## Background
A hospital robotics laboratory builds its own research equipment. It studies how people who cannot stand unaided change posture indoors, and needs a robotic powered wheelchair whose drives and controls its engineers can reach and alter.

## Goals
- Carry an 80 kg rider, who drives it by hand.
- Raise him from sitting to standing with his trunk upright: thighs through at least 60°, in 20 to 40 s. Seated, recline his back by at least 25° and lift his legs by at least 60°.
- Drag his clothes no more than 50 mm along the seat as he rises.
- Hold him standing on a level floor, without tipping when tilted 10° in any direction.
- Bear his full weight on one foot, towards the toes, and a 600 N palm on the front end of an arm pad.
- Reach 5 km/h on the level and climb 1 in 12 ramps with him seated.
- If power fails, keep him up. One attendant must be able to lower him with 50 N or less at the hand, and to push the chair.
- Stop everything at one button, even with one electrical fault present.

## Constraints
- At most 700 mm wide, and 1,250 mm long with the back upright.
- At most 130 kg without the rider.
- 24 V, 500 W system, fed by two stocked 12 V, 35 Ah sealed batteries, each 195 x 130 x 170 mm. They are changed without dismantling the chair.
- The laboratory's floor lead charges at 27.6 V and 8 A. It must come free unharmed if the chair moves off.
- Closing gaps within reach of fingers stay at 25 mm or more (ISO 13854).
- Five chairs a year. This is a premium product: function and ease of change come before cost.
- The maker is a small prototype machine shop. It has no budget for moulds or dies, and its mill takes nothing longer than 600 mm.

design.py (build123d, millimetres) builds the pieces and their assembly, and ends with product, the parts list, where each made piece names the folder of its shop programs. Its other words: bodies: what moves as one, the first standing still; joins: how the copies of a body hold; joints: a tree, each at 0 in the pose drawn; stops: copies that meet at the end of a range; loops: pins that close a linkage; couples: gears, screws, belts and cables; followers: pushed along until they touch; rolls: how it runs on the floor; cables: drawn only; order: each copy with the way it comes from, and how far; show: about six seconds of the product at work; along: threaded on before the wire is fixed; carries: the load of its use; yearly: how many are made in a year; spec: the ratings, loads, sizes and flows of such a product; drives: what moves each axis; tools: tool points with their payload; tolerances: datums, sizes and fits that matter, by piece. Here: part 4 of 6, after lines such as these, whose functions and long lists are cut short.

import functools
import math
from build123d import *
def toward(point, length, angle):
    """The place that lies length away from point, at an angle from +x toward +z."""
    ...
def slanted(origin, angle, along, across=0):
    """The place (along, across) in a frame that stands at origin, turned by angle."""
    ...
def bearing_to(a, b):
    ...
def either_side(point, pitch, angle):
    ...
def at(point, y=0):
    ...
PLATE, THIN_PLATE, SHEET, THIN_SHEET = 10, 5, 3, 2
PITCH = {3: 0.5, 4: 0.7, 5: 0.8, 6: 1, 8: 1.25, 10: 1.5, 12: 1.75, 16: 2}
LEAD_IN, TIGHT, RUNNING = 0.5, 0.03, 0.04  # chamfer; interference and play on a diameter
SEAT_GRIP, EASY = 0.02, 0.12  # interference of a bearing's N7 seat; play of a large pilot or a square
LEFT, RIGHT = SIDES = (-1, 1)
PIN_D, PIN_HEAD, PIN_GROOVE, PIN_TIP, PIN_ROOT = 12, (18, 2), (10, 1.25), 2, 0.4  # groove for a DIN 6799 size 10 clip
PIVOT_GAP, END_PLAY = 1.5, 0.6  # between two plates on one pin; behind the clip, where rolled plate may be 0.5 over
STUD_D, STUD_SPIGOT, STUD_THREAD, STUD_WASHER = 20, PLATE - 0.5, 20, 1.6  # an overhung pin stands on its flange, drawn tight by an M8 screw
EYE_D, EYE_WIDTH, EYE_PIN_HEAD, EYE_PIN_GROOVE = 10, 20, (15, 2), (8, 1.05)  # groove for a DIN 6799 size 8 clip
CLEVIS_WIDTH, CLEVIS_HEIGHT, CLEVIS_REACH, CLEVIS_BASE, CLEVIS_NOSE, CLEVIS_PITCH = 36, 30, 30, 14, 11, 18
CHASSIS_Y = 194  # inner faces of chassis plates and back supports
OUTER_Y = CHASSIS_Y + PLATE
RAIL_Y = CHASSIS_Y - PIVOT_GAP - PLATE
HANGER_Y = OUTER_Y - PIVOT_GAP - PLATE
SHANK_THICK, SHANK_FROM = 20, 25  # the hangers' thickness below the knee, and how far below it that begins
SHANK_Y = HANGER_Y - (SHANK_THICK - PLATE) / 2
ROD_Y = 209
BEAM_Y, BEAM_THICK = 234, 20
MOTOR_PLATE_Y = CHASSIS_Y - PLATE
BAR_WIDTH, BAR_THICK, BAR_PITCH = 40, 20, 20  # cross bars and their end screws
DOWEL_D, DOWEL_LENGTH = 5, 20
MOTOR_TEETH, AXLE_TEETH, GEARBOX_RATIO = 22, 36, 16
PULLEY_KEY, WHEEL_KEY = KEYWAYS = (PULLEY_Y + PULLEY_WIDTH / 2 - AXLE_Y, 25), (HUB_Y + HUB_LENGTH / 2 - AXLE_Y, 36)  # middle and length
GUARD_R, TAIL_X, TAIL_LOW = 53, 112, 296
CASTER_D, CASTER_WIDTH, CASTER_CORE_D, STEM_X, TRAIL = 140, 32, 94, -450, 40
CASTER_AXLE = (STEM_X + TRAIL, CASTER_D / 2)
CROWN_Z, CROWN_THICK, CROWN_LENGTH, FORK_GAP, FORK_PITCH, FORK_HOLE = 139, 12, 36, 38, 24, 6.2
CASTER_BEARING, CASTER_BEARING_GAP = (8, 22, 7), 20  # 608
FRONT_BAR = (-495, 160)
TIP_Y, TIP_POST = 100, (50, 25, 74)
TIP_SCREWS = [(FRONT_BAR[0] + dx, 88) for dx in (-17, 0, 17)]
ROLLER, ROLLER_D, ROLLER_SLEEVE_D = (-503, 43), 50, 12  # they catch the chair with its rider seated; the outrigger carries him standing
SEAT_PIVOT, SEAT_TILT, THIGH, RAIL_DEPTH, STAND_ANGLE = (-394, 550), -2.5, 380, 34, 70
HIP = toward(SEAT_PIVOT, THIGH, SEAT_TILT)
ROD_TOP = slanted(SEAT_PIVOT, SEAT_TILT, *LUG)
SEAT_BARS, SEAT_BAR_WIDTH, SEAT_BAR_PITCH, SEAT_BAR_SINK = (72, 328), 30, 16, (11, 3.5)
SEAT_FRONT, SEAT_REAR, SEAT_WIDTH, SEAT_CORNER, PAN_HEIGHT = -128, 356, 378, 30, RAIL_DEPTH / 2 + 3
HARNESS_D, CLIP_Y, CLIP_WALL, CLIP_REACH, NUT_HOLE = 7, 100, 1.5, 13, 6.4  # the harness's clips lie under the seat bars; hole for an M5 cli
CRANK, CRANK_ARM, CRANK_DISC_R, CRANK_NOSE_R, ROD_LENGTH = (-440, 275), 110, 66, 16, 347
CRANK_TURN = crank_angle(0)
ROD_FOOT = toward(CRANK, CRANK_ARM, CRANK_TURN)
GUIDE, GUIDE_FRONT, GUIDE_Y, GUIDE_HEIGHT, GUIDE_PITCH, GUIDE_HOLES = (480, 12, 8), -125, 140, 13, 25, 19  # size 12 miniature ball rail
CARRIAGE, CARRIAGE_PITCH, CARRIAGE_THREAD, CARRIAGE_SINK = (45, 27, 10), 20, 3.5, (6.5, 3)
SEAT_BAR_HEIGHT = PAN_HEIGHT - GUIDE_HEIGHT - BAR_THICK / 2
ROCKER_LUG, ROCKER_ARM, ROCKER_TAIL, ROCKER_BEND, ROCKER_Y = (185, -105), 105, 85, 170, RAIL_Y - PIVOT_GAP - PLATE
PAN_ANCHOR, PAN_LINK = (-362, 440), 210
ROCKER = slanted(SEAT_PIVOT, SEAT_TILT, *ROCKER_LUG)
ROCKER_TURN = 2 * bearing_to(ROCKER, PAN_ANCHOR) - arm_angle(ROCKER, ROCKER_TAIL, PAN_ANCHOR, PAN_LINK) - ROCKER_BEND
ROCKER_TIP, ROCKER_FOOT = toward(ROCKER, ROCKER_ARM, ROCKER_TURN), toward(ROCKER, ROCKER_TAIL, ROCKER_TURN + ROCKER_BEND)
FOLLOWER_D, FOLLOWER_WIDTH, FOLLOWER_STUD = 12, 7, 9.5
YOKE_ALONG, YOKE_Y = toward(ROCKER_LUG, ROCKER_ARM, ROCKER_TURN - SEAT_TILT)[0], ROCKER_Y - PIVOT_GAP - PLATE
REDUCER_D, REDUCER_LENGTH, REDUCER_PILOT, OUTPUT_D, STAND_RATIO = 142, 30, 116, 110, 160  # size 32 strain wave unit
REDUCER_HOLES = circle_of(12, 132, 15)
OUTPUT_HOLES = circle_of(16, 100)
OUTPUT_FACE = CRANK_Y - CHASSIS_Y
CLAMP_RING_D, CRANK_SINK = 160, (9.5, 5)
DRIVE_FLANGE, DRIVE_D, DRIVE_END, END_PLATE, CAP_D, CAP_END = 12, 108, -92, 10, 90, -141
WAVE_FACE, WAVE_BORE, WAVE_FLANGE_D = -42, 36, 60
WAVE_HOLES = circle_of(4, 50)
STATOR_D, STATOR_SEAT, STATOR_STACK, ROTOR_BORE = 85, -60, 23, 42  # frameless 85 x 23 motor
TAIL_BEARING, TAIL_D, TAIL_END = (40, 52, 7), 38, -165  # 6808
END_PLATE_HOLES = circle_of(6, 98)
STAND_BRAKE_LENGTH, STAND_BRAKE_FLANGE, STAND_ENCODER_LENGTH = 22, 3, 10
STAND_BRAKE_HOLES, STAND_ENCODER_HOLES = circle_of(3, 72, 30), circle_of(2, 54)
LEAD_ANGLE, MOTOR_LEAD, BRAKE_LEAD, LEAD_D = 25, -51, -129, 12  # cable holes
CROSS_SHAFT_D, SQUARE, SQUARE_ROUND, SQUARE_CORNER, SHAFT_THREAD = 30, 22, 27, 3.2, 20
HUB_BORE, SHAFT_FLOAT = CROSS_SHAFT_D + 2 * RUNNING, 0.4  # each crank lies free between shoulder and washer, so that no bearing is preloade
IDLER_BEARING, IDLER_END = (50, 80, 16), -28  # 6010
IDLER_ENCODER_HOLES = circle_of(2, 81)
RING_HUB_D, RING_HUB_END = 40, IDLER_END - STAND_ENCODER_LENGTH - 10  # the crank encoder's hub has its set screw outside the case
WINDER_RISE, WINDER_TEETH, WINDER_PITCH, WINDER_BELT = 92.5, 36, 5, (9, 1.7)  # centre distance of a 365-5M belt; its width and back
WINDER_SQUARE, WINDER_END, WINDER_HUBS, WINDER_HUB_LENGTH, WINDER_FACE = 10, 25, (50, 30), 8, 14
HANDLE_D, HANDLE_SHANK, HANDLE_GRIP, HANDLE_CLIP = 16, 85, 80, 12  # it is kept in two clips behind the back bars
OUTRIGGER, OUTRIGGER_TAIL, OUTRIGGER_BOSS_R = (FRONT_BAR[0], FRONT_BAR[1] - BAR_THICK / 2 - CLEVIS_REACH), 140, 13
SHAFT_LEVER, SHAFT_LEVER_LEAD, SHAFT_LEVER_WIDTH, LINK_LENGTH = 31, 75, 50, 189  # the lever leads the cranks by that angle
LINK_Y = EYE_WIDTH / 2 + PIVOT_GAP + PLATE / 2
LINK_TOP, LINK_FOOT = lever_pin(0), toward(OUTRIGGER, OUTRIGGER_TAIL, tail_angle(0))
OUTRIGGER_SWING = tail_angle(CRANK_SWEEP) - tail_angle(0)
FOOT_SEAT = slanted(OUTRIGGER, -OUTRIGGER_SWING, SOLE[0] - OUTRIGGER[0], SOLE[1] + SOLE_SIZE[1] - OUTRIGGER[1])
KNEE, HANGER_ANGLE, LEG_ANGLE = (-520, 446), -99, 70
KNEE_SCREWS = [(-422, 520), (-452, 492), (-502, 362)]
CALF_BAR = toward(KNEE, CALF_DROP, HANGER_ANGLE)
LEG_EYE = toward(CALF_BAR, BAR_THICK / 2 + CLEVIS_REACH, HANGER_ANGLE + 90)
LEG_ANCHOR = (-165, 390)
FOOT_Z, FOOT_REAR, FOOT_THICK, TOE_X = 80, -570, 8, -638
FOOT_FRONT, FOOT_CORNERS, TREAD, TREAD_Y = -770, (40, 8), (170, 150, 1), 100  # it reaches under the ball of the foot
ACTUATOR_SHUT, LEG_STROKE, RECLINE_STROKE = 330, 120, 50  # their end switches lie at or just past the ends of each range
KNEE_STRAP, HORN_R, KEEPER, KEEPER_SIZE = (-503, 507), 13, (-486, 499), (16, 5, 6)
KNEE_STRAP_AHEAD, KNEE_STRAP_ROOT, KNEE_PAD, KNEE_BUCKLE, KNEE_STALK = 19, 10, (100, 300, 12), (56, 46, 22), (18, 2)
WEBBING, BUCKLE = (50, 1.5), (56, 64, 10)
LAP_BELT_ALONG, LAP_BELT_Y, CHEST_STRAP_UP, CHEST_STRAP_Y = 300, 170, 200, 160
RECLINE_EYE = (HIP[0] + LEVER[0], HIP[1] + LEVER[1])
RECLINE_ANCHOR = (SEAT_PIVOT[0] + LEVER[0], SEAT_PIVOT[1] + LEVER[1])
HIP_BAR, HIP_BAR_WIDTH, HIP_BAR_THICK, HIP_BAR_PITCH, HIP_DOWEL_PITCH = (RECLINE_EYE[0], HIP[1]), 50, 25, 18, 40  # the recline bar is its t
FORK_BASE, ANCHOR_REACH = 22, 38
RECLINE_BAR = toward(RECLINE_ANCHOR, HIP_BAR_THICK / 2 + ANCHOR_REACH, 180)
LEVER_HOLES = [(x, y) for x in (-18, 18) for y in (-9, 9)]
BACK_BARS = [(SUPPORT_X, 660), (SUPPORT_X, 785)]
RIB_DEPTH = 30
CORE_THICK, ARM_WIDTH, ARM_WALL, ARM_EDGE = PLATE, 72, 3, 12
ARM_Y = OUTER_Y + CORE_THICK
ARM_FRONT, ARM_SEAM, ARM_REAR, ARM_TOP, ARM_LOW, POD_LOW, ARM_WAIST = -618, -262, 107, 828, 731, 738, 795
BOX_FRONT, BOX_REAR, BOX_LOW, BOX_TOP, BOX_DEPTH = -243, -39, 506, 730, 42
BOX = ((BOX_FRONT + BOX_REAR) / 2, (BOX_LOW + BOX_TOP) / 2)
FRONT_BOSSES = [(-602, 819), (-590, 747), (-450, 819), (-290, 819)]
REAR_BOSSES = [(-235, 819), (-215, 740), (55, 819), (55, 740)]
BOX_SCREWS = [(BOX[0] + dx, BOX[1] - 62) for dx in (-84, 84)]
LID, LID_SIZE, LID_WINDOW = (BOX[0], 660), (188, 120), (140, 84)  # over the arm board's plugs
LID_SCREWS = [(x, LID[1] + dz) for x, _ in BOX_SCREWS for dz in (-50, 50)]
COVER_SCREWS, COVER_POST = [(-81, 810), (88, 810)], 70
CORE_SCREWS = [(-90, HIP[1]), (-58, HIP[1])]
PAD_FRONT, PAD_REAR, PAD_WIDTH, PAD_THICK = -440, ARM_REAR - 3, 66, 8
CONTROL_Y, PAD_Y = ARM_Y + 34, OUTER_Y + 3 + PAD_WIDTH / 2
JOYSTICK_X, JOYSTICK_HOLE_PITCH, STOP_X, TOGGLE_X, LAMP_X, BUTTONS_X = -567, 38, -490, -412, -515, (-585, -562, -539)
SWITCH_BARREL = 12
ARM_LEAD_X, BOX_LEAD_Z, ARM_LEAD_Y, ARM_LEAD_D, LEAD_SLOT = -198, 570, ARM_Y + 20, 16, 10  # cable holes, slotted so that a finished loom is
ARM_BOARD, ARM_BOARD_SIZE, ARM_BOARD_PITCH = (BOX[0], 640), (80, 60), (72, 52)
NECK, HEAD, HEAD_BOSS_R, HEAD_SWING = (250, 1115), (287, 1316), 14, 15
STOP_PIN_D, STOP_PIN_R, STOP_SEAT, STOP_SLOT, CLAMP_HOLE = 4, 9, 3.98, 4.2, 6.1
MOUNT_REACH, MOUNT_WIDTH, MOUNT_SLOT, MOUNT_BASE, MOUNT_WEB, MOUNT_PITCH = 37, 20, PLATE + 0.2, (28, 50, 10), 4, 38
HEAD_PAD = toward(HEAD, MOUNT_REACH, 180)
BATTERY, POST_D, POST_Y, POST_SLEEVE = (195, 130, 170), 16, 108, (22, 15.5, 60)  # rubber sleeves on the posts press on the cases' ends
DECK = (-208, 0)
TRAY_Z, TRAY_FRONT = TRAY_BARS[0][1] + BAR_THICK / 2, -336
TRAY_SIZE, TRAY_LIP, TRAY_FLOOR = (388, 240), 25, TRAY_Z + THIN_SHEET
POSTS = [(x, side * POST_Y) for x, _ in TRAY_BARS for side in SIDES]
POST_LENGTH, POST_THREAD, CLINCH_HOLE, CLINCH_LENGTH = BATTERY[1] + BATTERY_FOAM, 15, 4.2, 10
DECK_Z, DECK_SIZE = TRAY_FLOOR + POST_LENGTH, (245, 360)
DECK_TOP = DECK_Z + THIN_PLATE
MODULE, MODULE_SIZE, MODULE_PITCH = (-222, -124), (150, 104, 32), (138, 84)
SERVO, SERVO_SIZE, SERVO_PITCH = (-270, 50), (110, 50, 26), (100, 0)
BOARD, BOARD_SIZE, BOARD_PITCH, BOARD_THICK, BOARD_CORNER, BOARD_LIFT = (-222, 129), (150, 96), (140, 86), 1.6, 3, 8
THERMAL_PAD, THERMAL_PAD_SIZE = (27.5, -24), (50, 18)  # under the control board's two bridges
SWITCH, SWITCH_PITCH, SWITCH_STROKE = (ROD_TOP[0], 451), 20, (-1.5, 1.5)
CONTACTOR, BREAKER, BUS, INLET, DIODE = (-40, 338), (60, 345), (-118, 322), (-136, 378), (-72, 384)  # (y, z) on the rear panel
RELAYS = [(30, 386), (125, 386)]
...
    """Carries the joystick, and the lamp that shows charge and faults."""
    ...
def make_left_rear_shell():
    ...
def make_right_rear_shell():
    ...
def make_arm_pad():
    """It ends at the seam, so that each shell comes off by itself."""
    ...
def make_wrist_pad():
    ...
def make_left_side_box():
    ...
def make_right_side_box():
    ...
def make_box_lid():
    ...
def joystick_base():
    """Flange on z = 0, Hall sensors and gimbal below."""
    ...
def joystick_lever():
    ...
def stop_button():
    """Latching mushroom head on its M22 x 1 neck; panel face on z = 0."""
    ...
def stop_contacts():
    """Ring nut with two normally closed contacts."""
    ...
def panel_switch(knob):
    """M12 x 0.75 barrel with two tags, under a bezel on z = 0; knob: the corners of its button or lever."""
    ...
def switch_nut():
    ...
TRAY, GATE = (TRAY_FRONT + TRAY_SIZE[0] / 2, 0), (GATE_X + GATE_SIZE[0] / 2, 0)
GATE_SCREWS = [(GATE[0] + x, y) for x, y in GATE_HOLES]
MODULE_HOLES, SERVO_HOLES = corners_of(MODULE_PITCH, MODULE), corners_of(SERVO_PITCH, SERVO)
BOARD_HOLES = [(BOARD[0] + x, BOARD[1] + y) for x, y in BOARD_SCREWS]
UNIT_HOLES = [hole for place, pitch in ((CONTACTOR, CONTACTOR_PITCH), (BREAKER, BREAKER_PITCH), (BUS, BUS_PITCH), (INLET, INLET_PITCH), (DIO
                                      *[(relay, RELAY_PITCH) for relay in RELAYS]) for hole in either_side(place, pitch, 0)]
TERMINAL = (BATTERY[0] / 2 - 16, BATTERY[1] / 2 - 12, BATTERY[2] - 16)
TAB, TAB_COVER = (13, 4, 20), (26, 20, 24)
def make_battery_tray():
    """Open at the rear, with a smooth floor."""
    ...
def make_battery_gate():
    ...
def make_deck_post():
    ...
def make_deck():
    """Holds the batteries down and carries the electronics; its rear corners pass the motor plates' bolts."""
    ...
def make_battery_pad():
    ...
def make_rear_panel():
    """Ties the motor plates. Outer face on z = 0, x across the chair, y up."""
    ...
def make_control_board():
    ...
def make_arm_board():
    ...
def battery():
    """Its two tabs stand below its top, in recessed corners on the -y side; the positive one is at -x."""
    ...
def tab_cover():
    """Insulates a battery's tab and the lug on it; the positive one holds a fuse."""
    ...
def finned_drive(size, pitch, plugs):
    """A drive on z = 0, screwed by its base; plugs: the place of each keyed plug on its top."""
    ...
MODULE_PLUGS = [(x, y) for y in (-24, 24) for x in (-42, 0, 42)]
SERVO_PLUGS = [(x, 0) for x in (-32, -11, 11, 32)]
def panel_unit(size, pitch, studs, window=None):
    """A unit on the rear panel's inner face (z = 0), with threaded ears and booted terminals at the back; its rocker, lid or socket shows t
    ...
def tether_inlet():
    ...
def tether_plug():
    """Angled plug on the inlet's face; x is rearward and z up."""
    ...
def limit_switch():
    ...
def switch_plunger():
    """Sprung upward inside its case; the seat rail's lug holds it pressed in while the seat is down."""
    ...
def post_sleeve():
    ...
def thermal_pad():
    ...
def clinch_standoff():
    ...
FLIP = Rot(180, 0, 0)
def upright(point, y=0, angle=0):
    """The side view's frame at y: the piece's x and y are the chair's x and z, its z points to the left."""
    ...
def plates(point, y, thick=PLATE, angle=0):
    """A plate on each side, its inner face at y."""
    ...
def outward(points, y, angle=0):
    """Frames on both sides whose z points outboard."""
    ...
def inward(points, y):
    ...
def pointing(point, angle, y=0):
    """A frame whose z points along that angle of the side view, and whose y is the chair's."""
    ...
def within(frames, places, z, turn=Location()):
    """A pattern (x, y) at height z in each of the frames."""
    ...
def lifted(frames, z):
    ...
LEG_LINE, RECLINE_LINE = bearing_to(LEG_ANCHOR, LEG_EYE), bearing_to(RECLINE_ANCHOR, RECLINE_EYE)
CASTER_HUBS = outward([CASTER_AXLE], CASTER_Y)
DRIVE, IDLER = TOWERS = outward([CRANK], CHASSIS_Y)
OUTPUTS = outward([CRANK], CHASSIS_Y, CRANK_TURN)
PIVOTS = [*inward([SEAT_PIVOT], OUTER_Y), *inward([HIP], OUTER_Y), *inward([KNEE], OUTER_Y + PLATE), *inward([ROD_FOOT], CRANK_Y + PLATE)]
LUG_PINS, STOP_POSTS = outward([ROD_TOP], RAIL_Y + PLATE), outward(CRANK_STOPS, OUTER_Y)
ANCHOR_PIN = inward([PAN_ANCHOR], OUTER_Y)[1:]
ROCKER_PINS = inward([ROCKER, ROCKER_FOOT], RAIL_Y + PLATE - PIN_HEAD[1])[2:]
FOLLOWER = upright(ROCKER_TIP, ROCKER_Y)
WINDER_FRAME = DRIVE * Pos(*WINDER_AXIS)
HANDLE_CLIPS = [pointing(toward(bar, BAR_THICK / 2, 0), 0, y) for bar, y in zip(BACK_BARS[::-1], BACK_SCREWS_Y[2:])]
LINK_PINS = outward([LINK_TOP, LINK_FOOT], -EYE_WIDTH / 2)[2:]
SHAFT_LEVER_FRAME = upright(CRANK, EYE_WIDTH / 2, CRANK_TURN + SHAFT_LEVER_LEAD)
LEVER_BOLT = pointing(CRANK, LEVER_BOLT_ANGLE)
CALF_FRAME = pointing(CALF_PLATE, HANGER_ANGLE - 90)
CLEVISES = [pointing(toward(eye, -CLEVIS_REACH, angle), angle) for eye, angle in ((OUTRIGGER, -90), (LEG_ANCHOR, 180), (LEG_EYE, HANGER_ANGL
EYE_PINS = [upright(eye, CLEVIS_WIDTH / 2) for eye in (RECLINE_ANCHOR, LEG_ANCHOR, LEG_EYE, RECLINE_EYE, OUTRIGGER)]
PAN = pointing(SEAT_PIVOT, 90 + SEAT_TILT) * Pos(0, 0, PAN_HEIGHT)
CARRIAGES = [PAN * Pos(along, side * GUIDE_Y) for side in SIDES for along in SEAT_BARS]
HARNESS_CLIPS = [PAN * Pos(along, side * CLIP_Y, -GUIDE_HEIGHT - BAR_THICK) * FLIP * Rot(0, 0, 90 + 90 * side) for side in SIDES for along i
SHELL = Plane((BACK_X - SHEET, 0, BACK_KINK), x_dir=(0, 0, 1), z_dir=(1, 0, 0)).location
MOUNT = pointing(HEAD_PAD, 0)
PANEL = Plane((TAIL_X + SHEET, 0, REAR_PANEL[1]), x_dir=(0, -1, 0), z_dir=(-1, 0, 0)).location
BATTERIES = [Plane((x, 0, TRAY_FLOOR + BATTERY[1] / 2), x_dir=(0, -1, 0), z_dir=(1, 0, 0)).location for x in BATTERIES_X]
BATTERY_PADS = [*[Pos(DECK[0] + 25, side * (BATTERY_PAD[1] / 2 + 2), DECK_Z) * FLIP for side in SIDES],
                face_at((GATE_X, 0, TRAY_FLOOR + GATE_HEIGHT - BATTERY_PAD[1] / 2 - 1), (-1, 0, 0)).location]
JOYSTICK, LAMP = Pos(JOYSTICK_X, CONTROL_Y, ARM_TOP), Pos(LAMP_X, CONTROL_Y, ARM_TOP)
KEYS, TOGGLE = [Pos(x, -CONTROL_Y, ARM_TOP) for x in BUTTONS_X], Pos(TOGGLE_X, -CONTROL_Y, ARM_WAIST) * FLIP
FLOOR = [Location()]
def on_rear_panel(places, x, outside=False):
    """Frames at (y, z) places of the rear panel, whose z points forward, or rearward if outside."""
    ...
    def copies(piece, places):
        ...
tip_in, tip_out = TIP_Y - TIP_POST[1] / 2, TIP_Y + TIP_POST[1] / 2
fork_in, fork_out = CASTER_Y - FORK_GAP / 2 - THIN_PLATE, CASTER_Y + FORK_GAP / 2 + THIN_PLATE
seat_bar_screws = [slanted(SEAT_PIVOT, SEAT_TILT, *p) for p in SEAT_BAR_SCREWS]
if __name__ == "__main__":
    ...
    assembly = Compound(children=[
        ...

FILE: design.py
        *copies(make_hub_collar(), lifted(CASTER_HUBS, CASTER_BEARING_GAP / 2 + CASTER_BEARING[2]) + lifted(CASTER_HUBS, -FORK_GAP / 2)),  # Hub collar
        *copies(button_screw(8, 60), outward([CASTER_AXLE], fork_out)),  # Caster bolt
        *copies(lock_nut(8), inward([CASTER_AXLE], fork_in)),  # Caster nut
        *copies(make_anti_tip_post(), [upright(TIP_TOP, side * TIP_Y) for side in SIDES]),  # Anti-tip post
        *copies(cap_screw(6, 35), [Pos(FRONT_BAR[0] + x, side * TIP_Y, FRONT_BAR[1] + BAR_THICK / 2) for side in SIDES for x, _ in TIP_HOLES]),  # Anti-tip screw
        *copies(make_anti_tip_cheek(), plates(ROLLER, tip_in - THIN_PLATE, THIN_PLATE) + plates(ROLLER, tip_out, THIN_PLATE)),  # Anti-tip cheek
        *copies(cap_screw(5, 45), outward(TIP_SCREWS, tip_out + THIN_PLATE)),  # Cheek bolt
        *copies(lock_nut(5), inward(TIP_SCREWS, tip_in - THIN_PLATE)),  # Cheek nut
        *copies(make_anti_tip_roller(), outward([ROLLER], tip_in + 0.5)),  # Anti-tip roller
        *copies(make_roller_sleeve(), outward([ROLLER], tip_in)),  # Roller sleeve
        *copies(button_screw(8, 45), outward([ROLLER], tip_out + THIN_PLATE)),  # Roller bolt
        *copies(lock_nut(8), inward([ROLLER], tip_in - THIN_PLATE)),  # Roller nut

        DRIVE * reducer_case(),  # Reducer case-1
        OUTPUTS[0] * reducer_output(),  # Reducer output-1
        DRIVE * wave_generator(),  # Wave generator-1
        DRIVE * make_motor_housing(),  # Motor housing-1
        DRIVE * stand_stator(),  # Stand motor stator-1
        DRIVE * Pos(0, 0, STATOR_SEAT - STATOR_STACK - 1) * washer(ROTOR_BORE, 52, STATOR_STACK + 2),  # Stand motor rotor-1
        DRIVE * make_rotor_shaft(),  # Rotor shaft-1
        *copies(cap_screw(4, 12), within([DRIVE], WAVE_HOLES, WAVE_FACE - 5, FLIP)),  # Rotor screw with thread lock
        DRIVE * Pos(0, 0, DRIVE_END - TAIL_BEARING[2]) * inner_ring(*TAIL_BEARING),  # Rotor bearing inner ring-1
        DRIVE * Pos(0, 0, DRIVE_END - TAIL_BEARING[2]) * outer_ring(*TAIL_BEARING),  # Rotor bearing outer ring-1
        DRIVE * make_end_plate(),  # End plate-1
        DRIVE * stand_brake(),  # Stand brake-1
        DRIVE * Pos(0, 0, END_BACK - STAND_BRAKE_FLANGE - 6.75) * washer(TAIL_D, 62, 6.5),  # Stand brake disc-1
        *copies(cap_screw(4, 30), within([DRIVE], STAND_BRAKE_HOLES, STAND_BRAKE_BACK, FLIP)),  # Stand brake screw
        DRIVE * Pos(0, 0, STAND_BRAKE_BACK) * encoder_case(62, 48, TAIL_D + 1, STAND_ENCODER_LENGTH, STAND_ENCODER_HOLES),  # Stand encoder-1
        DRIVE * Pos(0, 0, STAND_BRAKE_BACK - 6) * washer(TAIL_D, 46, 5),  # Stand encoder ring-1
        DRIVE * Pos(0, 0, CAP_FACE) * make_winder_bracket(),  # Winder bracket-1
        DRIVE * make_drive_cap(),  # Drive cap-1
        *copies(cap_screw(4, 35), within([DRIVE], END_PLATE_HOLES, CAP_FACE - 3, FLIP)),  # Drive cap screw
        *copies(cable_bush(), [pointing(toward(CRANK, d / 2, LEAD_ANGLE), LEAD_ANGLE, -CHASSIS_Y - z) for d, z in ((DRIVE_D, MOTOR_LEAD), (CAP_D, BRAKE_LEAD))]),  # Cable bush
        WINDER_FRAME * make_winder_shaft(),  # Winder shaft-1
        *copies(bush(), [WINDER_FRAME * Pos(0, 0, END_BACK) * FLIP, WINDER_FRAME]),  # Winder bush
        DRIVE * winder_pulley(TAIL_D, WINDER_HUBS[0]),  # Rotor pulley-1
        WINDER_FRAME * winder_pulley(PIN_D, WINDER_HUBS[1]),  # Winder pulley-1
        DRIVE * face_at(((TAIL_D - RUNNING) / 2 + 6, 0, WINDER_SCREW_Z), (1, 0, 0)).location * set_screw(4, 6),  # Rotor pulley screw-1
        WINDER_FRAME * face_at(((WINDER_SQUARE - EASY) / 2 + 10, 0, WINDER_SCREW_Z), (1, 0, 0)).location * set_screw(4, 10),  # Winder pulley screw-1
        DRIVE * winder_belt(),  # Winder belt-1
        DRIVE * make_winder_cover(),  # Winder cover-1
        *copies(insert(4, 8), within([DRIVE], WINDER_COVER_HOLES, CAP_FACE)),  # Winder cover insert
        *copies(cap_screw(4, 16), within([DRIVE], WINDER_COVER_HOLES, END_BACK)),  # Winder cover screw
        *copies(tool_clip(), HANDLE_CLIPS),  # Handle clip
        *copies(button_screw(5, 8), lifted(HANDLE_CLIPS, 0.6)),  # Handle clip screw
        outward([toward(BACK_BARS[1], BAR_THICK / 2 + HANDLE_CLIP, 0)], 22, -90)[1] * winding_handle(),  # Winding handle-1
        *copies(make_clamp_ring(), lifted(TOWERS, PLATE)),  # Clamp ring
        *copies(cap_screw(5, 55), within([DRIVE], REDUCER_HOLES, PLATE + THIN_PLATE)),  # Reducer screw
        IDLER * make_idler_housing(),  # Idler housing-1
        *copies(cap_screw(5, 25), within([IDLER], REDUCER_HOLES, PLATE + THIN_PLATE)),  # Idler screw
        IDLER * Pos(0, 0, -IDLER_BEARING[2]) * inner_ring(*IDLER_BEARING),  # Idler bearing inner ring-1
        IDLER * Pos(0, 0, -IDLER_BEARING[2]) * outer_ring(*IDLER_BEARING),  # Idler bearing outer ring-1
        OUTPUTS[1] * make_idler_hub(),  # Idler hub-1
        IDLER * Pos(0, 0, IDLER_END) * encoder_case(90, 48, RING_HUB_D + 1, STAND_ENCODER_LENGTH, IDLER_ENCODER_HOLES),  # Crank encoder-1
        IDLER * crank_encoder_ring(),  # Crank encoder ring-1
        IDLER * face_at((-CROSS_SHAFT_D / 2 - 5, 0, RING_SCREW_Z), (-1, 0, 0)).location * set_screw(4, 5),  # Encoder set screw-1
        *copies(cap_screw(3, 16), within([DRIVE], STAND_ENCODER_HOLES, STAND_BRAKE_BACK - STAND_ENCODER_LENGTH, FLIP)
                + within([IDLER], IDLER_ENCODER_HOLES, IDLER_END - STAND_ENCODER_LENGTH, FLIP)),  # Encoder screw
        upright(CRANK, angle=CRANK_TURN) * make_cross_shaft(),  # Cross shaft-1
        *copies(make_crank(), lifted(OUTPUTS, OUTPUT_FACE)),  # Crank
        *copies(cap_screw(5, 16), within(OUTPUTS, OUTPUT_HOLES, OUTPUT_FACE + PLATE - CRANK_SINK[1])),  # Crank screw
        *copies(washer(8.4, 30, 2), lifted(OUTPUTS, OUTPUT_FACE + PLATE + SHAFT_FLOAT)),  # Shaft washer
        *copies(button_screw(8, 20), lifted(OUTPUTS, OUTPUT_FACE + PLATE + SHAFT_FLOAT + 2)),  # Shaft screw with thread lock
        *copies(make_push_rod(), plates(ROD_FOOT, ROD_Y, angle=bearing_to(ROD_FOOT, ROD_TOP))),  # Push rod
        *copies(make_pivot_pin(), PIVOTS + ANCHOR_PIN),  # Pivot pin
        *copies(make_lug_pin(), LUG_PINS),  # Lug pin
        *copies(make_crank_stop(), STOP_POSTS),  # Crank stop
        *copies(washer(8.4, 16, STUD_WASHER), lifted(STOP_POSTS, -PLATE - STUD_WASHER)),  # Stud washer
        *copies(cap_screw(8, 20), within(STOP_POSTS, [(0, 0)], -PLATE - STUD_WASHER, FLIP)),  # Stud screw
        *copies(sunk_screw(8, 16), within(LUG_PINS, [(0, 0)], -PLATE, FLIP)),  # Lug screw
        *copies(bush(), lifted(PIVOTS, PLATE + PIVOT_GAP) + lifted(LUG_PINS, LUG_FLANGE + PIVOT_GAP) + lifted(LINK_PINS, EYE_WIDTH + PIVOT_GAP)
                + lifted(ANCHOR_PIN, PLATE + PIVOT_GAP) + lifted(ROCKER_PINS, PLATE - PIN_HEAD[1] + PIVOT_GAP)),  # Bush
        *copies(clip(PIN_GROOVE[0], 20, 1.2, 8.4), lifted(PIVOTS, PIN_GRIP) + lifted(LUG_PINS, LUG_PIN_GRIP) + lifted(LINK_PINS, LINK_PIN_GRIP)
                + lifted(ANCHOR_PIN, PIN_GRIP) + lifted(ROCKER_PINS, PIN_GRIP - PIN_HEAD[1])),  # Pivot clip

        SHAFT_LEVER_FRAME * make_shaft_lever(),  # Shaft lever-1
        LEVER_BOLT * Pos(0, 0, SHAFT_LEVER_WIDTH / 2) * cap_screw(6, 60),  # Lever bolt-1
        LEVER_BOLT * Pos(0, 0, -SHAFT_LEVER_WIDTH / 2) * FLIP * lock_nut(6),  # Lever nut-1
        *copies(make_link_pin(), LINK_PINS),  # Link pin
        upright(LINK_TOP, LINK_Y + PLATE / 2, bearing_to(LINK_TOP, LINK_FOOT)) * make_outrigger_link(),  # Outrigger link-1
        upright(OUTRIGGER, EYE_WIDTH / 2) * make_outrigger(),  # Outrigger-1
        pointing(FOOT_SEAT, -90 - OUTRIGGER_SWING) * rubber_foot(),  # Outrigger foot-1

        *copies(make_clevis(), CLEVISES),  # Clevis
        *copies(cap_screw(6, 30), within(CLEVISES, CLEVIS_HOLES, -BAR_THICK, FLIP)),  # Clevis screw
        pointing(toward(RECLINE_ANCHOR, ANCHOR_REACH, 180), 0) * make_recline_anchor(),  # Recline anchor-1
        upright(RECLINE_ANCHOR, angle=RECLINE_LINE) * actuator_case(RECLINE_STROKE),  # Recline actuator-1
        upright(RECLINE_EYE, angle=RECLINE_LINE) * actuator_rod(RECLINE_STROKE),  # Recline actuator rod-1
        upright(LEG_ANCHOR, angle=LEG_LINE) * actuator_case(LEG_STROKE),  # Leg actuator-1
        upright(LEG_EYE, angle=LEG_LINE) * actuator_rod(LEG_STROKE),  # Leg actuator rod-1
        *copies(make_eye_pin(), EYE_PINS),  # Eye pin
        *copies(clip(EYE_PIN_GROOVE[0], 16, 1, 6.6), lifted(EYE_PINS, CLEVIS_WIDTH + END_PLAY)),  # Eye clip

        *copies(make_knee_bracket(), plates(KNEE, OUTER_Y)),  # Knee bracket
        *copies(button_screw(6, 20), outward(KNEE_SCREWS, OUTER_Y + PLATE)),  # Knee bracket screw
        *copies(make_hanger(), plates(KNEE, HANGER_Y)),  # Hanger
        upright(CALF_BAR, angle=HANGER_ANGLE) * make_calf_bar(),  # Calf bar-1
        *copies(button_screw(8, 35), outward(either_side(CALF_BAR, BAR_PITCH, HANGER_ANGLE), SHANK_Y + SHANK_THICK)),  # Calf bar screw
        Pos(*FOOT_MIDDLE, FOOT_Z - FOOT_THICK) * make_footplate(),  # Footplate-1
        *copies(button_screw(5, 16), within(FLOOR, FOOT_HOLES, FOOT_Z - FOOT_THICK, FLIP)),  # Footplate screw
        *copies(flat_pad(*TREAD, 20), [Pos(FOOT_MIDDLE[0] - 3, side * TREAD_Y, FOOT_Z) for side in SIDES]),  # Tread
        CALF_FRAME * make_calf_plate(),  # Calf plate-1
        *copies(button_screw(5, 12), within([CALF_FRAME], CALF_PLATE_HOLES, SHEET)),  # Calf plate screw
        CALF_FRAME * Pos(0, 0, SHEET) * make_calf_pad(),  # Calf pad-1

        Pos(*at(KNEE_STRAP)) * knee_strap(),  # Knee strap-1
        Pos(*at(KNEE_STRAP)) * strap_tongue(),  # Strap tongue-1
        outward([KNEE_STRAP], OUTER_Y)[1] * knee_buckle(),  # Knee buckle-1

        *copies(button_screw(6, 12), [inward([KNEE_STRAP], CHASSIS_Y - WEBBING[1])[0], outward([KNEE_STRAP], OUTER_Y + KNEE_STALK[1])[1]]),  # Knee strap screw
        inward([KEEPER], CHASSIS_Y)[1] * pot_magnet(),  # Strap magnet-1

        upright(SEAT_PIVOT, -RAIL_Y, SEAT_TILT) * make_left_seat_rail(),  # Left seat rail-1
        upright(SEAT_PIVOT, RAIL_Y, SEAT_TILT) * make_right_seat_rail(),  # Right seat rail-1
        *copies(make_seat_bar(), [upright(slanted(SEAT_PIVOT, SEAT_TILT, along, SEAT_BAR_HEIGHT), angle=SEAT_TILT) for along in SEAT_BARS]),  # Seat bar
        *copies(button_screw(6, 20), outward(seat_bar_screws, RAIL_Y + PLATE - SEAT_BAR_SINK[1])),  # Seat bar screw
        *copies(p_clip(), HARNESS_CLIPS),  # Harness clip
        *copies(button_screw(5, 12), lifted(HARNESS_CLIPS, CLIP_WALL)),  # Harness clip screw
        *copies(guide_carriage(), CARRIAGES),  # Pan carriage
        *copies(cap_screw(3, 20), within(CARRIAGES, CARRIAGE_HOLES, CARRIAGE_SINK[1] - GUIDE_HEIGHT - BAR_THICK, FLIP)),  # Carriage screw
        *copies(guide_rail(), [PAN * Pos(0, side * GUIDE_Y) for side in SIDES]),  # Pan guide
        *copies(cap_screw(3, 8), within([PAN], GUIDE_SCREWS, 4.5 - GUIDE[2], FLIP)),  # Guide screw
        upright(ROCKER, ROCKER_Y + PLATE, ROCKER_TURN) * make_pan_rocker(),  # Pan rocker-1
        outward([PAN_ANCHOR], RAIL_Y, bearing_to(PAN_ANCHOR, ROCKER_FOOT))[1] * make_pan_link(),  # Pan link-1
        *copies(make_rocker_pin(), ROCKER_PINS),  # Rocker pin
        FOLLOWER * follower_stud(),  # Follower stud-1
        FOLLOWER * follower_roller(),  # Follower roller-1
        upright(slanted(SEAT_PIVOT, SEAT_TILT, YOKE_ALONG, PAN_HEIGHT), YOKE_Y + PLATE, SEAT_TILT) * make_pan_yoke(),  # Pan yoke-1
        *copies(button_screw(5, 16), within([PAN], YOKE_HOLES, THIN_PLATE)),  # Yoke screw
        PAN * make_seat_pan(),  # Seat pan-1
        PAN * Pos(0, 0, THIN_PLATE) * make_seat_foam(),  # Seat foam-1
        PAN * make_seat_cover(),  # Seat cover-1
        PAN * Pos(LAP_BELT_ALONG, 0, THIN_PLATE) * lap_belt(),  # Lap belt-1
        *copies(clinch_nut(), within([PAN], LAP_BELT_HOLES, THIN_PLATE)),  # Lap belt nut
        *copies(button_screw(5, 10), within([PAN], LAP_BELT_HOLES, -WEBBING[1], FLIP)),  # Lap belt bolt

        *copies(make_back_support(), plates(HIP, CHASSIS_Y)),  # Back support
        upright(HIP_BAR) * make_hip_bar(),  # Hip bar-1
        *copies(dowel(DOWEL_D, DOWEL_LENGTH), inward(HIP_DOWELS, OUTER_Y)),  # Hip dowel
        pointing(toward(HIP_BAR, HIP_BAR_THICK / 2, -90), -90) * make_recline_lever(),  # Recline lever-1
        *copies(cap_screw(6, 40), within([pointing(HIP_BAR, 90), pointing(RECLINE_BAR, 180)], LEVER_HOLES, HIP_BAR_THICK / 2)),  # Lever screw
        *copies(make_back_bar(), [upright(bar, angle=90) for bar in BACK_BARS]),  # Back bar
        *copies(button_screw(8, 25), outward(HIP_BAR_SCREWS + BACK_BAR_SCREWS[0], OUTER_Y)),  # Support screw
        *copies(make_back_rib(), plates(NECK, RIB_Y - PLATE / 2)),  # Back rib
        *copies(cap_screw(5, 45), within([pointing(bar, 0) for bar in BACK_BARS], RIB_HOLES, BAR_THICK / 2 + RIB_DEPTH)),  # Rib screw
        SHELL * make_back_shell(),  # Back shell-1
        *copies(button_screw(5, 12), within([SHELL], SHELL_HOLES, 0, FLIP) + within([SHELL * SHELL_UPPER], SHELL_RIB_HOLES, 0, FLIP)),  # Back shell screw
        SHELL * FLIP * make_lumbar_foam(),  # Lumbar foam-1
        SHELL * FLIP * make_lumbar_cover(),  # Lumbar cover-1
        SHELL * SHELL_UPPER * FLIP * make_shoulder_foam(),  # Shoulder foam-1
        SHELL * SHELL_UPPER * FLIP * make_shoulder_cover(),  # Shoulder cover-1
        SHELL * SHELL_UPPER * FLIP * Pos(CHEST_STRAP_UP, 0) * chest_strap(),  # Chest strap-1
        *copies(clinch_nut(), within([SHELL * SHELL_UPPER], CHEST_STRAP_HOLES, 0, FLIP)),  # Strap nut
        *copies(button_screw(5, 8), within([SHELL * SHELL_UPPER], CHEST_STRAP_HOLES, SHEET + WEBBING[1])),  # Strap screw
        upright(NECK, PLATE / 2) * make_headrest_arm(),  # Headrest arm-1
        MOUNT * make_headrest_mount(),  # Headrest mount-1
        Pos(HEAD_PAD[0], 0, HEAD_PAD[1]) * headrest_pad(),  # Headrest pad-1
        *copies(cap_screw(5, 20), within([MOUNT], MOUNT_HOLES, MOUNT_BASE[2])),  # Headrest screw
        upright(NECK, -1.5 * PLATE) * button_screw(6, 40),  # Neck clamp screw-1
        upright(HEAD, -MOUNT_WIDTH / 2) * button_screw(6, 30),  # Head clamp screw-1
        *copies(lock_nut(6), [upright(NECK, 1.5 * PLATE) * FLIP, upright(HEAD, MOUNT_WIDTH / 2) * FLIP]),  # Clamp nut
        upright(toward(NECK, STOP_PIN_R, 180), 1.5 * PLATE) * dowel(STOP_PIN_D, 30),  # Neck stop pin-1
        upright(toward(HEAD, STOP_PIN_R, 180), PLATE) * dowel(STOP_PIN_D, 20),  # Head stop pin-1

        *copies(make_armrest_core(), plates(ARM_ORIGIN, OUTER_Y, CORE_THICK)),  # Armrest core
        *copies(cap_screw(8, 35), outward(BACK_BAR_SCREWS[1], ARM_Y)),  # Upper core screw
        *copies(cap_screw(6, 20), outward(CORE_SCREWS, ARM_Y)),  # Lower core screw
        upright(ARM_ORIGIN, -ARM_Y) * make_left_front_shell(),  # Left front shell-1
        upright(ARM_ORIGIN, ARM_Y) * make_right_front_shell(),  # Right front shell-1
        upright(ARM_ORIGIN, -ARM_Y) * make_left_rear_shell(),  # Left rear shell-1
        upright(ARM_ORIGIN, ARM_Y) * make_right_rear_shell(),  # Right rear shell-1
        *copies(insert(4, 8), inward(FRONT_BOSSES, ARM_Y) + inward(REAR_BOSSES, ARM_Y)),  # Shell insert
        *copies(button_screw(4, 16), inward(FRONT_BOSSES, OUTER_Y) + inward(REAR_BOSSES, OUTER_Y)),  # Shell screw
        *copies(hex_post(4, COVER_POST), outward(COVER_SCREWS, ARM_Y)),  # Cover post
        *copies(button_screw(4, 10), outward(COVER_SCREWS, ARM_Y + ARM_WIDTH)),  # Cover screw
        *copies(make_arm_pad(), [Pos((ARM_SEAM + 1 + PAD_REAR) / 2, side * PAD_Y, ARM_TOP) for side in SIDES]),  # Arm pad
        *copies(make_wrist_pad(), [Pos((ARM_SEAM - 1 + PAD_FRONT) / 2, side * PAD_Y, ARM_TOP) for side in SIDES]),  # Wrist pad
        *copies(hex_post(4, BOX_DEPTH - THIN_SHEET), outward(BOX_SCREWS + LID_SCREWS, ARM_Y)),  # Box post
        inward([BOX], ARM_Y + BOX_DEPTH)[0] * make_left_side_box(),  # Left side box-1
        inward([BOX], ARM_Y + BOX_DEPTH)[1] * make_right_side_box(),  # Right side box-1
        *copies(button_screw(4, 10), outward(BOX_SCREWS, ARM_Y + BOX_DEPTH)),  # Box screw
        *copies(make_box_lid(), outward([LID], ARM_Y + BOX_DEPTH)),  # Box lid
        *copies(button_screw(4, 12), outward(LID_SCREWS, ARM_Y + BOX_DEPTH + THIN_SHEET)),  # Lid screw
        *copies(grommet(), [pointing(hole, angle, side * ARM_LEAD_Y) for side in SIDES for hole, angle in (((ARM_LEAD_X, BOX_TOP), 90), ((BOX_REAR, BOX_LEAD_Z), 0))]),  # Grommet
        *copies(hex_post(3, BOARD_LIFT), outward(ARM_BOARD_HOLES, ARM_Y)),  # Arm board post
        *copies(make_arm_board(), outward([ARM_BOARD], ARM_Y + BOARD_LIFT)),  # Arm board
        *copies(button_screw(3, 6), outward(ARM_BOARD_HOLES, ARM_Y + BOARD_LIFT + BOARD_THICK) + within(FLOOR, BOARD_HOLES, DECK_Z + CLINCH_LENGTH + BOARD_THICK)),  # Board screw
        JOYSTICK * joystick_base(),  # Joystick base-1
        JOYSTICK * joystick_lever(),  # Joystick lever-1
        *copies(insert(3, 6), within([JOYSTICK], JOYSTICK_HOLES, 0)),  # Joystick insert
        *copies(button_screw(3, 8), within([JOYSTICK], JOYSTICK_HOLES, 3)),  # Joystick screw
        Pos(STOP_X, -CONTROL_Y, ARM_TOP) * stop_button(),  # Emergency stop button-1
        Pos(STOP_X, -CONTROL_Y, ARM_TOP - ARM_WALL) * stop_contacts(),  # Stop contact block-1
        *copies(panel_switch([(10, 3), (10, 7, 1), (0, 7)]), KEYS),  # Key switch
        TOGGLE * panel_switch([(3, 3), (4.5, 18, 1), (0, 18)]),  # Mode switch-1
        LAMP * panel_switch([(11, 3), (8, 5), (0, 5.5)]),  # State lamp-1
        *copies(switch_nut(), within([*KEYS, TOGGLE, LAMP], [(0, 0)], -ARM_WALL, FLIP)),  # Switch nut

        Pos(*TRAY, TRAY_Z) * make_battery_tray(),  # Battery tray-1
        Pos(*GATE, TRAY_FLOOR) * make_battery_gate(),  # Battery gate-1
        *copies(clinch_nut(), within(FLOOR, GATE_SCREWS, TRAY_FLOOR + SHEET)),  # Gate nut
        *copies(button_screw(5, 8), within(FLOOR, GATE_SCREWS, TRAY_Z, FLIP)),  # Gate screw
        *copies(battery(), BATTERIES),  # Battery
        *copies(make_battery_pad(), BATTERY_PADS),  # Battery pad
        *copies(tab_cover(), within(BATTERIES, [(-TERMINAL[0], -TERMINAL[1])], TERMINAL[2] - TAB[2] / 2)),  # Terminal fuse
        *copies(tab_cover(), within(BATTERIES, [(TERMINAL[0], -TERMINAL[1])], TERMINAL[2] - TAB[2] / 2)),  # Terminal boot
        *copies(make_deck_post(), within(FLOOR, POSTS, TRAY_FLOOR)),  # Deck post
        *copies(post_sleeve(), [Pos(x, y, TRAY_FLOOR + (BATTERY[1] - POST_SLEEVE[2]) / 2) for x, y in POSTS]),  # Post sleeve
        *copies(cap_screw(6, 35), within(FLOOR, POSTS, TRAY_Z - BAR_THICK, FLIP)),  # Tray screw
        Pos(*DECK, DECK_Z) * make_deck(),  # Deck-1
        *copies(button_screw(6, 16), within(FLOOR, POSTS, DECK_TOP)),  # Deck screw
        Pos(*MODULE, DECK_TOP) * finned_drive(MODULE_SIZE, MODULE_PITCH, MODULE_PLUGS),  # Wheel power module-1
        Pos(*SERVO, DECK_TOP) * finned_drive(SERVO_SIZE, SERVO_PITCH, SERVO_PLUGS),  # Stand servo drive-1
        *copies(button_screw(4, 8), within(FLOOR, MODULE_HOLES + SERVO_HOLES, DECK_TOP + 4)),  # Module screw
        *copies(clinch_standoff(), within(FLOOR, BOARD_HOLES, DECK_Z)),  # Board standoff
        Pos(*BOARD, DECK_TOP) * Pos(*THERMAL_PAD) * thermal_pad(),  # Thermal pad-1
        Pos(*BOARD, DECK_Z + CLINCH_LENGTH) * make_control_board(),  # Control board-1
        upright(SWITCH, -MOTOR_PLATE_Y) * limit_switch(),  # Seat limit switch-1
        pointing(SWITCH, 90, -MOTOR_PLATE_Y - PLATE / 2) * switch_plunger(),  # Switch plunger-1
        *copies(cap_screw(3, 16), inward(either_side(SWITCH, SWITCH_PITCH, 0), MOTOR_PLATE_Y)[:2]),  # Switch screw
        PANEL * make_rear_panel(),  # Rear panel-1
        on_rear_panel([CONTACTOR], TAIL_X)[0] * panel_unit((42, 40, 36), CONTACTOR_PITCH, [(-11, 8), (11, 8), (0, -12)]),  # Contactor-1
        on_rear_panel([BREAKER], TAIL_X)[0] * panel_unit((46, 26, 36), BREAKER_PITCH, [(-14, 0), (14, 0)], BREAKER_HOLE),  # Breaker-1
        on_rear_panel([BUS], TAIL_X)[0] * panel_unit((64, 44, 14), BUS_PITCH, [(x, y) for x in (-16, 0, 16) for y in (-10, 10)], FUSE_HOLE),  # Fuse block-1
        *copies(panel_unit((60, 22, 36), RELAY_PITCH, [(x, 0) for x in RELAY_STUDS]), on_rear_panel(RELAYS, TAIL_X)),  # Stop relay
        on_rear_panel([DIODE], TAIL_X)[0] * panel_unit((34, 24, 22), INLET_PITCH, [(-9, 0), (9, 0)]),  # Charge diode-1
        on_rear_panel([INLET], TAIL_X)[0] * tether_inlet(),  # Tether inlet-1
        Pos(TAIL_X, *INLET) * tether_plug(),  # Tether plug-1
        *copies(button_screw(4, 10), on_rear_panel(UNIT_HOLES, TAIL_X + SHEET, True)),  # Rear panel screw
    ])


# ================================================================ the product
def of(name, count=1, first=1):
    return [f"{name}-{k}" for k in range(first, first + count)]


def on(side, name, count=1, group=0):
    """The copies of a piece on one side: count a side in each group of its list of places."""
    return of(name, count, (2 * group + (side == RIGHT)) * count + 1)


def one(side, name, group=0):
    return on(side, name, 1, group)[0]


def dowels(side):
    """Five to the cross bars, then two to the motor plate."""
    return on(side, "Dowel", 5) + of("Dowel", 2, 11 if side == LEFT else 13)


def hand(side):
    return "left" if side == LEFT else "right"


def handed(side, name):
    return f"{hand(side).title()} {name}-1"


def way(angle):
    return at(toward((0, 0), 1, angle))


def made(material, finish, *names):
    return {name: {"folder": name.lower().replace(" ", "_").replace("-", "_"), "material": material, "finish": finish} for name in names}


def standard(size, *names, **more):
    return {name: {"bought": size, **more} for name in names}


def unit(sold_as, finish, grams, **more):
    return {"bought": sold_as, "finish": finish, "grams": grams, **more}


def female(d, places, start, end, pitch=None):
    return [{"male": False, "d": d, "pitch": pitch or PITCH[d], "from": [x, y, start], "to": [x, y, end]} for x, y in places]


def male(d, start, end, pitch=None):
    return [{"male": True, "d": d, "pitch": pitch or PITCH[d], "from": [0, 0, start], "to": [0, 0, end]}]


def spacer_post(d, length):
    return unit(f"hexagon spacer M{d} x {length}, male and female", "zinc steel", round(d * d * length / 55, 1), material="steel",
                threads=male(d, 0, -2 * d) + female(d, [(0, 0)], length, length - min(length - 1.5, 2.5 * d)))


ALUMINIUM, STRONG, SHEET_ALLOY = "aluminium 6061-T6", "aluminium 7075-T6", "aluminium 5052-H32"
BRIGHT, BLACK, POWDER, STAINLESS = "anodised aluminium", "#1e1f21 anodised aluminium", "black paint", "stainless steel"
GEARMOTOR = f"planetary gearbox {GEARBOX_RATIO}:1 with brushless motor 24 V 220 W, 2300 rpm"
WHEEL, CASTER = "wheelchair drive wheel with foam-filled tyre 3.00-8, keyed bore 20", f"caster wheel {CASTER_D} x {CASTER_WIDTH}, polyurethane tread"
REDUCER = f"strain wave reducer size 32, {STAND_RATIO}:1, hollow shaft, with crossed-roller bearing"
WHEEL_BRAKE = "spring-applied brake 24 V 11 W, 1.2 N m, with latching hand release and its switch"
STAND_BRAKE = "spring-applied hollow brake 24 V 14 W, 3 N m, with steel flange"
WHEEL_ENCODER, STAND_ENCODER, CRANK_ENCODER = "optical encoder 500 lines, 5 V", "magnetic ring encoder, bore 38, 5 V", "absolute ring encoder, bore 30, 5 V"
RECLINE_ACTUATOR, LEG_ACTUATOR = (f"linear actuator 24 V 2.5 A, {force} N, stroke {stroke}, self-locking screw, end switches and potentiometer"
                                  for force, stroke in ((6000, RECLINE_STROKE), (3000, LEG_STROKE)))
STICK, LIMIT_SWITCH = "two-axis Hall joystick 5 V, two signals an axis, spring centred", "limit switch with sprung plunger, 24 V 1 A"
BALL_RAIL = f"miniature ball rail size {GUIDE[1]}, {GUIDE[0]} long, with two carriages of 3900 N static rating"
CAM_FOLLOWER = f"stud cam follower {FOLLOWER_D} x {FOLLOWER_WIDTH}, M6, full needle set, 4200 N static rating"
KNEE_BAND = "padded knee strap, 50 webbing, 400 to 900 long, with steel end plate and locking tongue"
TETHER = "magnetic breakaway connector 24 V 15 A with inhibit contact, panel socket and angled plug"

PIECES = {
    **made(ALUMINIUM, BRIGHT, "Left side beam", "Right side beam", "Beam spacer", "Motor plate", "Belt guard", "Guard post", "Axle housing",
           "Caster housing", "Caster crown", "Fork leg", "Anti-tip cheek", "Clamp ring", "Idler housing", "Idler hub", "End plate", "Knee bracket",
           "Left seat rail", "Right seat rail", "Seat bar", "Back support", "Hip bar", "Recline lever", "Deck post", "Jack block"),
    **made(ALUMINIUM, BLACK, "Chassis plate", "Front bar", "Tray bar", "Anchor bar", "Anti-tip post", "Motor housing", "Drive cap", "Push rod", "Clevis", "Calf bar",
           "Seat pan", "Back bar", "Back rib", "Headrest arm", "Headrest mount", "Armrest core", "Recline anchor", "Shaft lever", "Outrigger",
           "Outrigger link", "Winder bracket", "Pan link", "Footplate"),
    "Recline bar": made(ALUMINIUM, BLACK, "Hip bar")["Hip bar"],
    **made(STRONG, BRIGHT, "Crank", "Hanger"),
    **made(STRONG, BLACK, "Pan rocker", "Pan yoke"),
    **made(SHEET_ALLOY, POWDER, "Side panel", "Battery tray", "Battery gate", "Back shell", "Left side box", "Right side box", "Box lid", "Calf plate"),
    **made(SHEET_ALLOY, BRIGHT, "Deck", "Rear panel", "Crank guard"),
    **made("alloy steel 42CrMo4", "blackened steel", "Axle", "Cross shaft", "Rotor shaft", "Caster stem"),  # bar as supplied, hardened and tempered
    **made("stainless steel 303", STAINLESS, "Bearing spacer", "Pulley spacer", "Wheel spacer", "Stem collar", "Stem spacer", "Hub spacer",
           "Hub collar", "Roller sleeve", "Crank stop", "Winder shaft"),
    **made("stainless steel 420", STAINLESS, "Pivot pin", "Lug pin", "Eye pin", "Link pin", "Rocker pin"),
    **made("acetal (POM)", "black plastic", "Anti-tip roller"),
    **made("PA12", "black plastic", "Left front shell", "Right front shell", "Left rear shell", "Right rear shell", "Belt shroud", "Winder cover"),
    **made("rubber EPDM", "black rubber", "Arm pad", "Wrist pad"),
    **made("foam", "dark grey foam", "Seat foam", "Lumbar foam", "Shoulder foam", "Battery pad", "Calf pad"),
    **made("fabric", "black fabric", "Seat cover", "Lumbar cover", "Shoulder cover"),
    **made("FR4", "green", "Control board", "Arm board"),

    **standard("ISO4762 M8x20", "Stud screw"),
    **standard("ISO4762 M8x25", "Chassis screw", finish=STAINLESS),
    **standard("ISO4762 M8x30", "Motor plate bolt"),
    **standard("ISO4762 M8x35", "Upper core screw"),
    **standard("ISO4762 M6x16", "Fork screw with thread lock"),
    **standard("ISO4762 M6x20", "Axle housing screw", "Gearbox screw", "Lower core screw"),
    **standard("ISO4762 M6x25", "Stay screw"),
    **standard("ISO4762 M6x30", "Clevis screw", "Jack block screw"),
    **standard("ISO4762 M6x35", "Anti-tip screw", "Tray screw"),
    **standard("ISO4762 M6x40", "Lever screw"),
    **standard("ISO4762 M6x50", "Beam screw"),
    **standard("ISO4762 M6x60", "Lever bolt"),
    **standard("ISO4762 M5x16", "Crank screw"),
    **standard("ISO4762 M5x20", "Headrest screw"),
    **standard("ISO4762 M5x25", "Idler screw", finish=STAINLESS),
    **standard("ISO4762 M5x45", "Cheek bolt", "Rib screw"),
    **standard("ISO4762 M5x55", "Reducer screw", finish=STAINLESS),
    **standard("ISO4762 M4x12", "Rotor screw with thread lock"),
    **standard("ISO4762 M4x16", "Winder cover screw"),
    **standard("ISO4762 M4x30", "Stand brake screw"),
    **standard("ISO4762 M4x35", "Wheel brake screw", "Drive cap screw"),
    **standard("ISO4762 M3x8", "Guide screw"),
    **standard("ISO4762 M3x16", "Encoder screw", "Switch screw"),
    **standard("ISO4762 M3x20", "Wheel encoder screw", "Carriage screw"),
    **standard("ISO10642 M8x16", "Lug screw"),
    **standard("ISO7380 M8x20", "Shaft screw with thread lock", "Stem screw with thread lock"),
    **standard("ISO7380 M8x25", "Support screw", finish=STAINLESS),
    **standard("ISO7380 M8x35", "Calf bar screw", finish=STAINLESS),
    **standard("ISO7380 M8x45", "Roller bolt", finish=STAINLESS),
    **standard("ISO7380 M8x60", "Caster bolt", finish=STAINLESS),
    **standard("ISO7380 M6x12", "Knee strap screw", finish=STAINLESS),
    **standard("ISO7380 M6x16", "Pulley screw with thread lock", "Deck screw", finish=STAINLESS),
    **standard("ISO7380 M6x20", "Knee bracket screw", "Beam foot screw", finish=STAINLESS),
    **standard("ISO7380 M6x20", "Seat bar screw"),
    **standard("ISO7380 M6x30", "Head clamp screw"),
    **standard("ISO7380 M6x40", "Neck clamp screw"),
    **standard("ISO7380 M6x60", "Guard bolt", finish=STAINLESS),
    **standard("ISO7380 M5x8", "Strap screw", "Gate screw", "Handle clip screw"),
    **standard("ISO7380 M5x10", "Lap belt bolt"),
    **standard("ISO7380 M5x12", "Back shell screw", "Calf plate screw", "Harness clip screw"),
    **standard("ISO7380 M5x16", "Footplate screw", "Yoke screw", finish=STAINLESS),
    **standard("ISO7380 M4x8", "Module screw"),
    **standard("ISO7380 M4x10", "Panel screw", "Box screw", "Rear panel screw"),
    **standard("ISO7380 M4x10", "Cover screw", "Crank guard screw", finish=STAINLESS),
    **standard("ISO7380 M4x12", "Lid screw"),
    **standard("ISO7380 M4x16", "Shell screw"),
    **standard("ISO7380 M3x6", "Board screw"),
    **standard("ISO7380 M3x8", "Joystick screw"),
    **standard("ISO4026 M6x30", "Jack screw"),
    **standard("ISO4026 M4x5", "Encoder set screw"),
    **standard("ISO4026 M4x6", "Rotor pulley screw"),
    **standard("ISO4026 M4x10", "Winder pulley screw"),
    **standard("ISO7040 M16", "Axle nut"),
    **standard("ISO7040 M8", "Motor plate nut", "Caster nut", "Roller nut"),
    **standard("ISO7040 M6", "Guard nut", "Clamp nut", "Lever nut"),
    **standard("ISO7040 M5", "Cheek nut"),
    **standard("ISO4035 M6", "Jack nut"),
    **standard("CLINCH M5", "Lap belt nut", "Strap nut", "Gate nut"),
    **standard("ISO7089 M16", "Axle washer"),
    **standard("ISO7089 M8", "Stud washer"),
    **standard("ISO7089 M6", "Gearbox washer"),
    **standard("ISO2338 5x20", "Dowel", "Hip dowel"),
    **standard("hardened dowel pin ISO 8734 4 x 30", "Neck stop pin", finish="steel", material="steel"),
    **standard("hardened dowel pin ISO 8734 4 x 20", "Head stop pin", finish="steel", material="steel"),
    **standard("DIN6799 10", "Pivot clip"),
    **standard("DIN6799 8", "Eye clip", flexible=True),
    **standard("BEARING 6004", "Axle bearing inner ring", "Axle bearing outer ring"),
    **standard("BEARING 6203", "Stem bearing inner ring", "Stem bearing outer ring"),
    **standard("BEARING 608", "Hub bearing inner ring", "Hub bearing outer ring"),
    **standard("ball bearing 6808-2RS, 40 x 52 x 7", "Rotor bearing inner ring", "Rotor bearing outer ring", finish="steel", material="steel"),
    **standard("ball bearing 6010-2RS, 50 x 80 x 16", "Idler bearing inner ring", "Idler bearing outer ring", finish="steel", material="steel"),
    **standard("INSERT M4x8", "Shell insert", "Winder cover insert"),
    **standard("INSERT M3x6", "Joystick insert"),
    **standard("STANDOFF M3x10", "Board standoff"),
    "Key switch": unit("push button 12 mm, 1 NO, 24 V 1 A", "black plastic", 5, threads=male(12, 0, -SWITCH_BARREL, 0.75)),
    "Mode switch": unit("toggle switch 12 mm, on-off, 2 poles, 24 V 1 A", "black plastic", 7, threads=male(12, 0, -SWITCH_BARREL, 0.75)),
    "State lamp": unit("panel lamp 12 mm, red and green LED, 3.3 V", "green plastic", 5, threads=male(12, 0, -SWITCH_BARREL, 0.75)),
    "Switch nut": unit("panel nut M12 x 0.75", "zinc steel", 1, material="steel", threads=female(12, [(0, 0)], 0, 2.5, 0.75)),
    "Axle circlip": unit("circlip DIN 472 42 x 1.75", "blackened steel", 6, material="spring steel", flexible=True),
    "Stem circlip": unit("circlip DIN 472 40 x 1.75", "blackened steel", 5, material="spring steel", flexible=True),
    "Pulley key": unit(f"parallel key DIN 6885 A 6 x 6 x {PULLEY_KEY[1]}", "steel", 7, material="steel"),
    "Wheel key": unit(f"parallel key DIN 6885 A 6 x 6 x {WHEEL_KEY[1]}", "steel", 10, material="steel"),
    "Pulley washer": unit("mudguard washer 6.4 x 25 x 2", "zinc steel", 7, material="steel"),
    "Shaft washer": unit("mudguard washer 8.4 x 30 x 2", "zinc steel", 10, material="steel"),
    "Stem washer": unit("large washer ISO 7093 8.4 x 24 x 2", "zinc steel", 6, material="steel"),
    **dict.fromkeys(("Bush", "Winder bush"), unit("flanged bush, PTFE-lined bronze, 12 x 14 x 11", "bronze", 5, material="phosphor bronze")),
    "Grommet": unit(f"slit rubber grommet, hole {ARM_LEAD_D}, bore {ARM_LEAD_D - 4}", "black rubber", 0.6, material="rubber"),
    "Cable bush": unit(f"rubber cable bush, hole {LEAD_D}, bore {LEAD_D - 3}", "black rubber", 0.4, material="rubber"),
    "Post sleeve": unit("sponge rubber tube {} x {}, {} long".format(*POST_SLEEVE), "black rubber", 8, material="rubber"),
    "Harness clip": unit(f"P-clip for {HARNESS_D} mm cable", "zinc steel", 3, material="steel"),
    "Handle clip": unit(f"spring tool clip for {HANDLE_D} mm", "blackened steel", 3, material="spring steel", flexible=True),
    "Tread": unit(f"self-adhesive anti-slip tread {TREAD[0]} x {TREAD[1]}", "black rubber", 25, material="rubber"),
    "Thermal pad": unit("self-adhesive thermal gap pad 50 x 18 x 5, 3 W/mK", "grey rubber", 12, material="silicone"),
    "Panel post": spacer_post(4, BEAM_Y - OUTER_Y),
    "Box post": spacer_post(4, BOX_DEPTH - THIN_SHEET),
    "Cover post": spacer_post(4, COVER_POST),
    "Arm board post": spacer_post(3, BOARD_LIFT),

    "Wheel rim": unit(WHEEL, "black paint", 1300, material="aluminium"),
    "Tyre": unit(WHEEL, "#8f9692 rubber", 2200, material="rubber"),
    "Caster wheel": unit(CASTER, "#1f3f73 plastic", 130, material="PA6"),
    "Caster tyre": unit(CASTER, "#e6e4dc rubber", 260, material="polyurethane"),
    "Axle pulley": unit(f"timing pulley HTD 8M, {AXLE_TEETH} teeth, keyed bore 20", "aluminium", 400, material="aluminium"),
    "Motor pulley": unit(f"timing pulley HTD 8M, {MOTOR_TEETH} teeth, flanged, keyed bore 19", "steel", 390, material="steel"),

    "Belt": unit("high-torque toothed belt HTD 600-8M-20, 8 mm pitch, 1400 N working pull", "black rubber", 70, material="rubber"),
    **{name: unit(f"timing pulley HTD 5M, {WINDER_TEETH} teeth, flanged, bore {bore}", "aluminium", grams, material="aluminium",
                  threads=[{"male": False, "d": 4, "pitch": PITCH[4], "from": [hub / 2, 0, WINDER_SCREW_Z], "to": [bore / 2, 0, WINDER_SCREW_Z]}])
       for name, bore, hub, grams in zip(("Rotor pulley", "Winder pulley"), (TAIL_D, PIN_D), WINDER_HUBS, (65, 100))},
    "Winder belt": unit("toothed belt HTD 365-5M-9, 5 mm pitch", "black rubber", 13, material="rubber"),
    "Winding handle": unit(f"crank handle with square socket {WINDER_SQUARE}, throw 125", "black plastic", 190),
    "Wheel gearbox": unit(GEARMOTOR, "black paint", 1100, threads=female(6, GEARBOX_HOLES, 0, -12)),
    "Wheel gearbox output": unit(GEARMOTOR, "steel", 650, threads=female(6, [(0, 0)], OUTPUT_END, OUTPUT_END - 16)),
    "Wheel motor stator": unit(GEARMOTOR, "black paint", 1300, threads=female(4, BRAKE_HOLES, MOTOR_BACK, MOTOR_BACK + 10)),
    "Wheel motor rotor": unit(GEARMOTOR, "steel", 600),
    "Wheel brake": unit(WHEEL_BRAKE, "zinc steel", 650, threads=female(3, ENCODER_HOLES, BRAKE_BACK, BRAKE_BACK + 8)),
    "Wheel brake disc": unit(WHEEL_BRAKE, "dark grey plastic", 50),
    "Release lever": unit(WHEEL_BRAKE, "zinc steel", 45),
    "Wheel encoder": unit(WHEEL_ENCODER, "black plastic", 30),
    "Wheel encoder disc": unit(WHEEL_ENCODER, "aluminium", 8),
    "Reducer case": unit(REDUCER, "steel", 1300),
    "Reducer output": unit(REDUCER, "steel", 1300, threads=female(5, OUTPUT_HOLES, OUTPUT_FACE, OUTPUT_FACE - 12)),
    "Wave generator": unit(REDUCER, "steel", 550, threads=female(4, WAVE_HOLES, WAVE_FACE, -33.2)),
    "Stand motor stator": unit("stator of frameless motor 85 x 23, 24 V, 2.3 N m", "copper", 430),
    "Stand motor rotor": unit("rotor of frameless motor 85 x 23", "steel", 130),
    "Stand brake": unit(STAND_BRAKE, "zinc steel", 520, threads=female(3, STAND_ENCODER_HOLES, STAND_BRAKE_BACK, STAND_BRAKE_BACK + 8)),
    "Stand brake disc": unit(STAND_BRAKE, "dark grey plastic", 40),
    "Stand encoder": unit(STAND_ENCODER, "black plastic", 25),
    "Stand encoder ring": unit(STAND_ENCODER, "steel", 18),
    "Crank encoder": unit(CRANK_ENCODER, "black plastic", 70),
    "Crank encoder ring": unit(CRANK_ENCODER, "steel", 95, threads=[{"male": False, "d": 4, "pitch": PITCH[4], "from": [-RING_HUB_D / 2, 0, RING_SCREW_Z],
                                                                   "to": [-HUB_BORE / 2, 0, RING_SCREW_Z]}]),
    "Recline actuator": unit(RECLINE_ACTUATOR, "black paint", 1600),
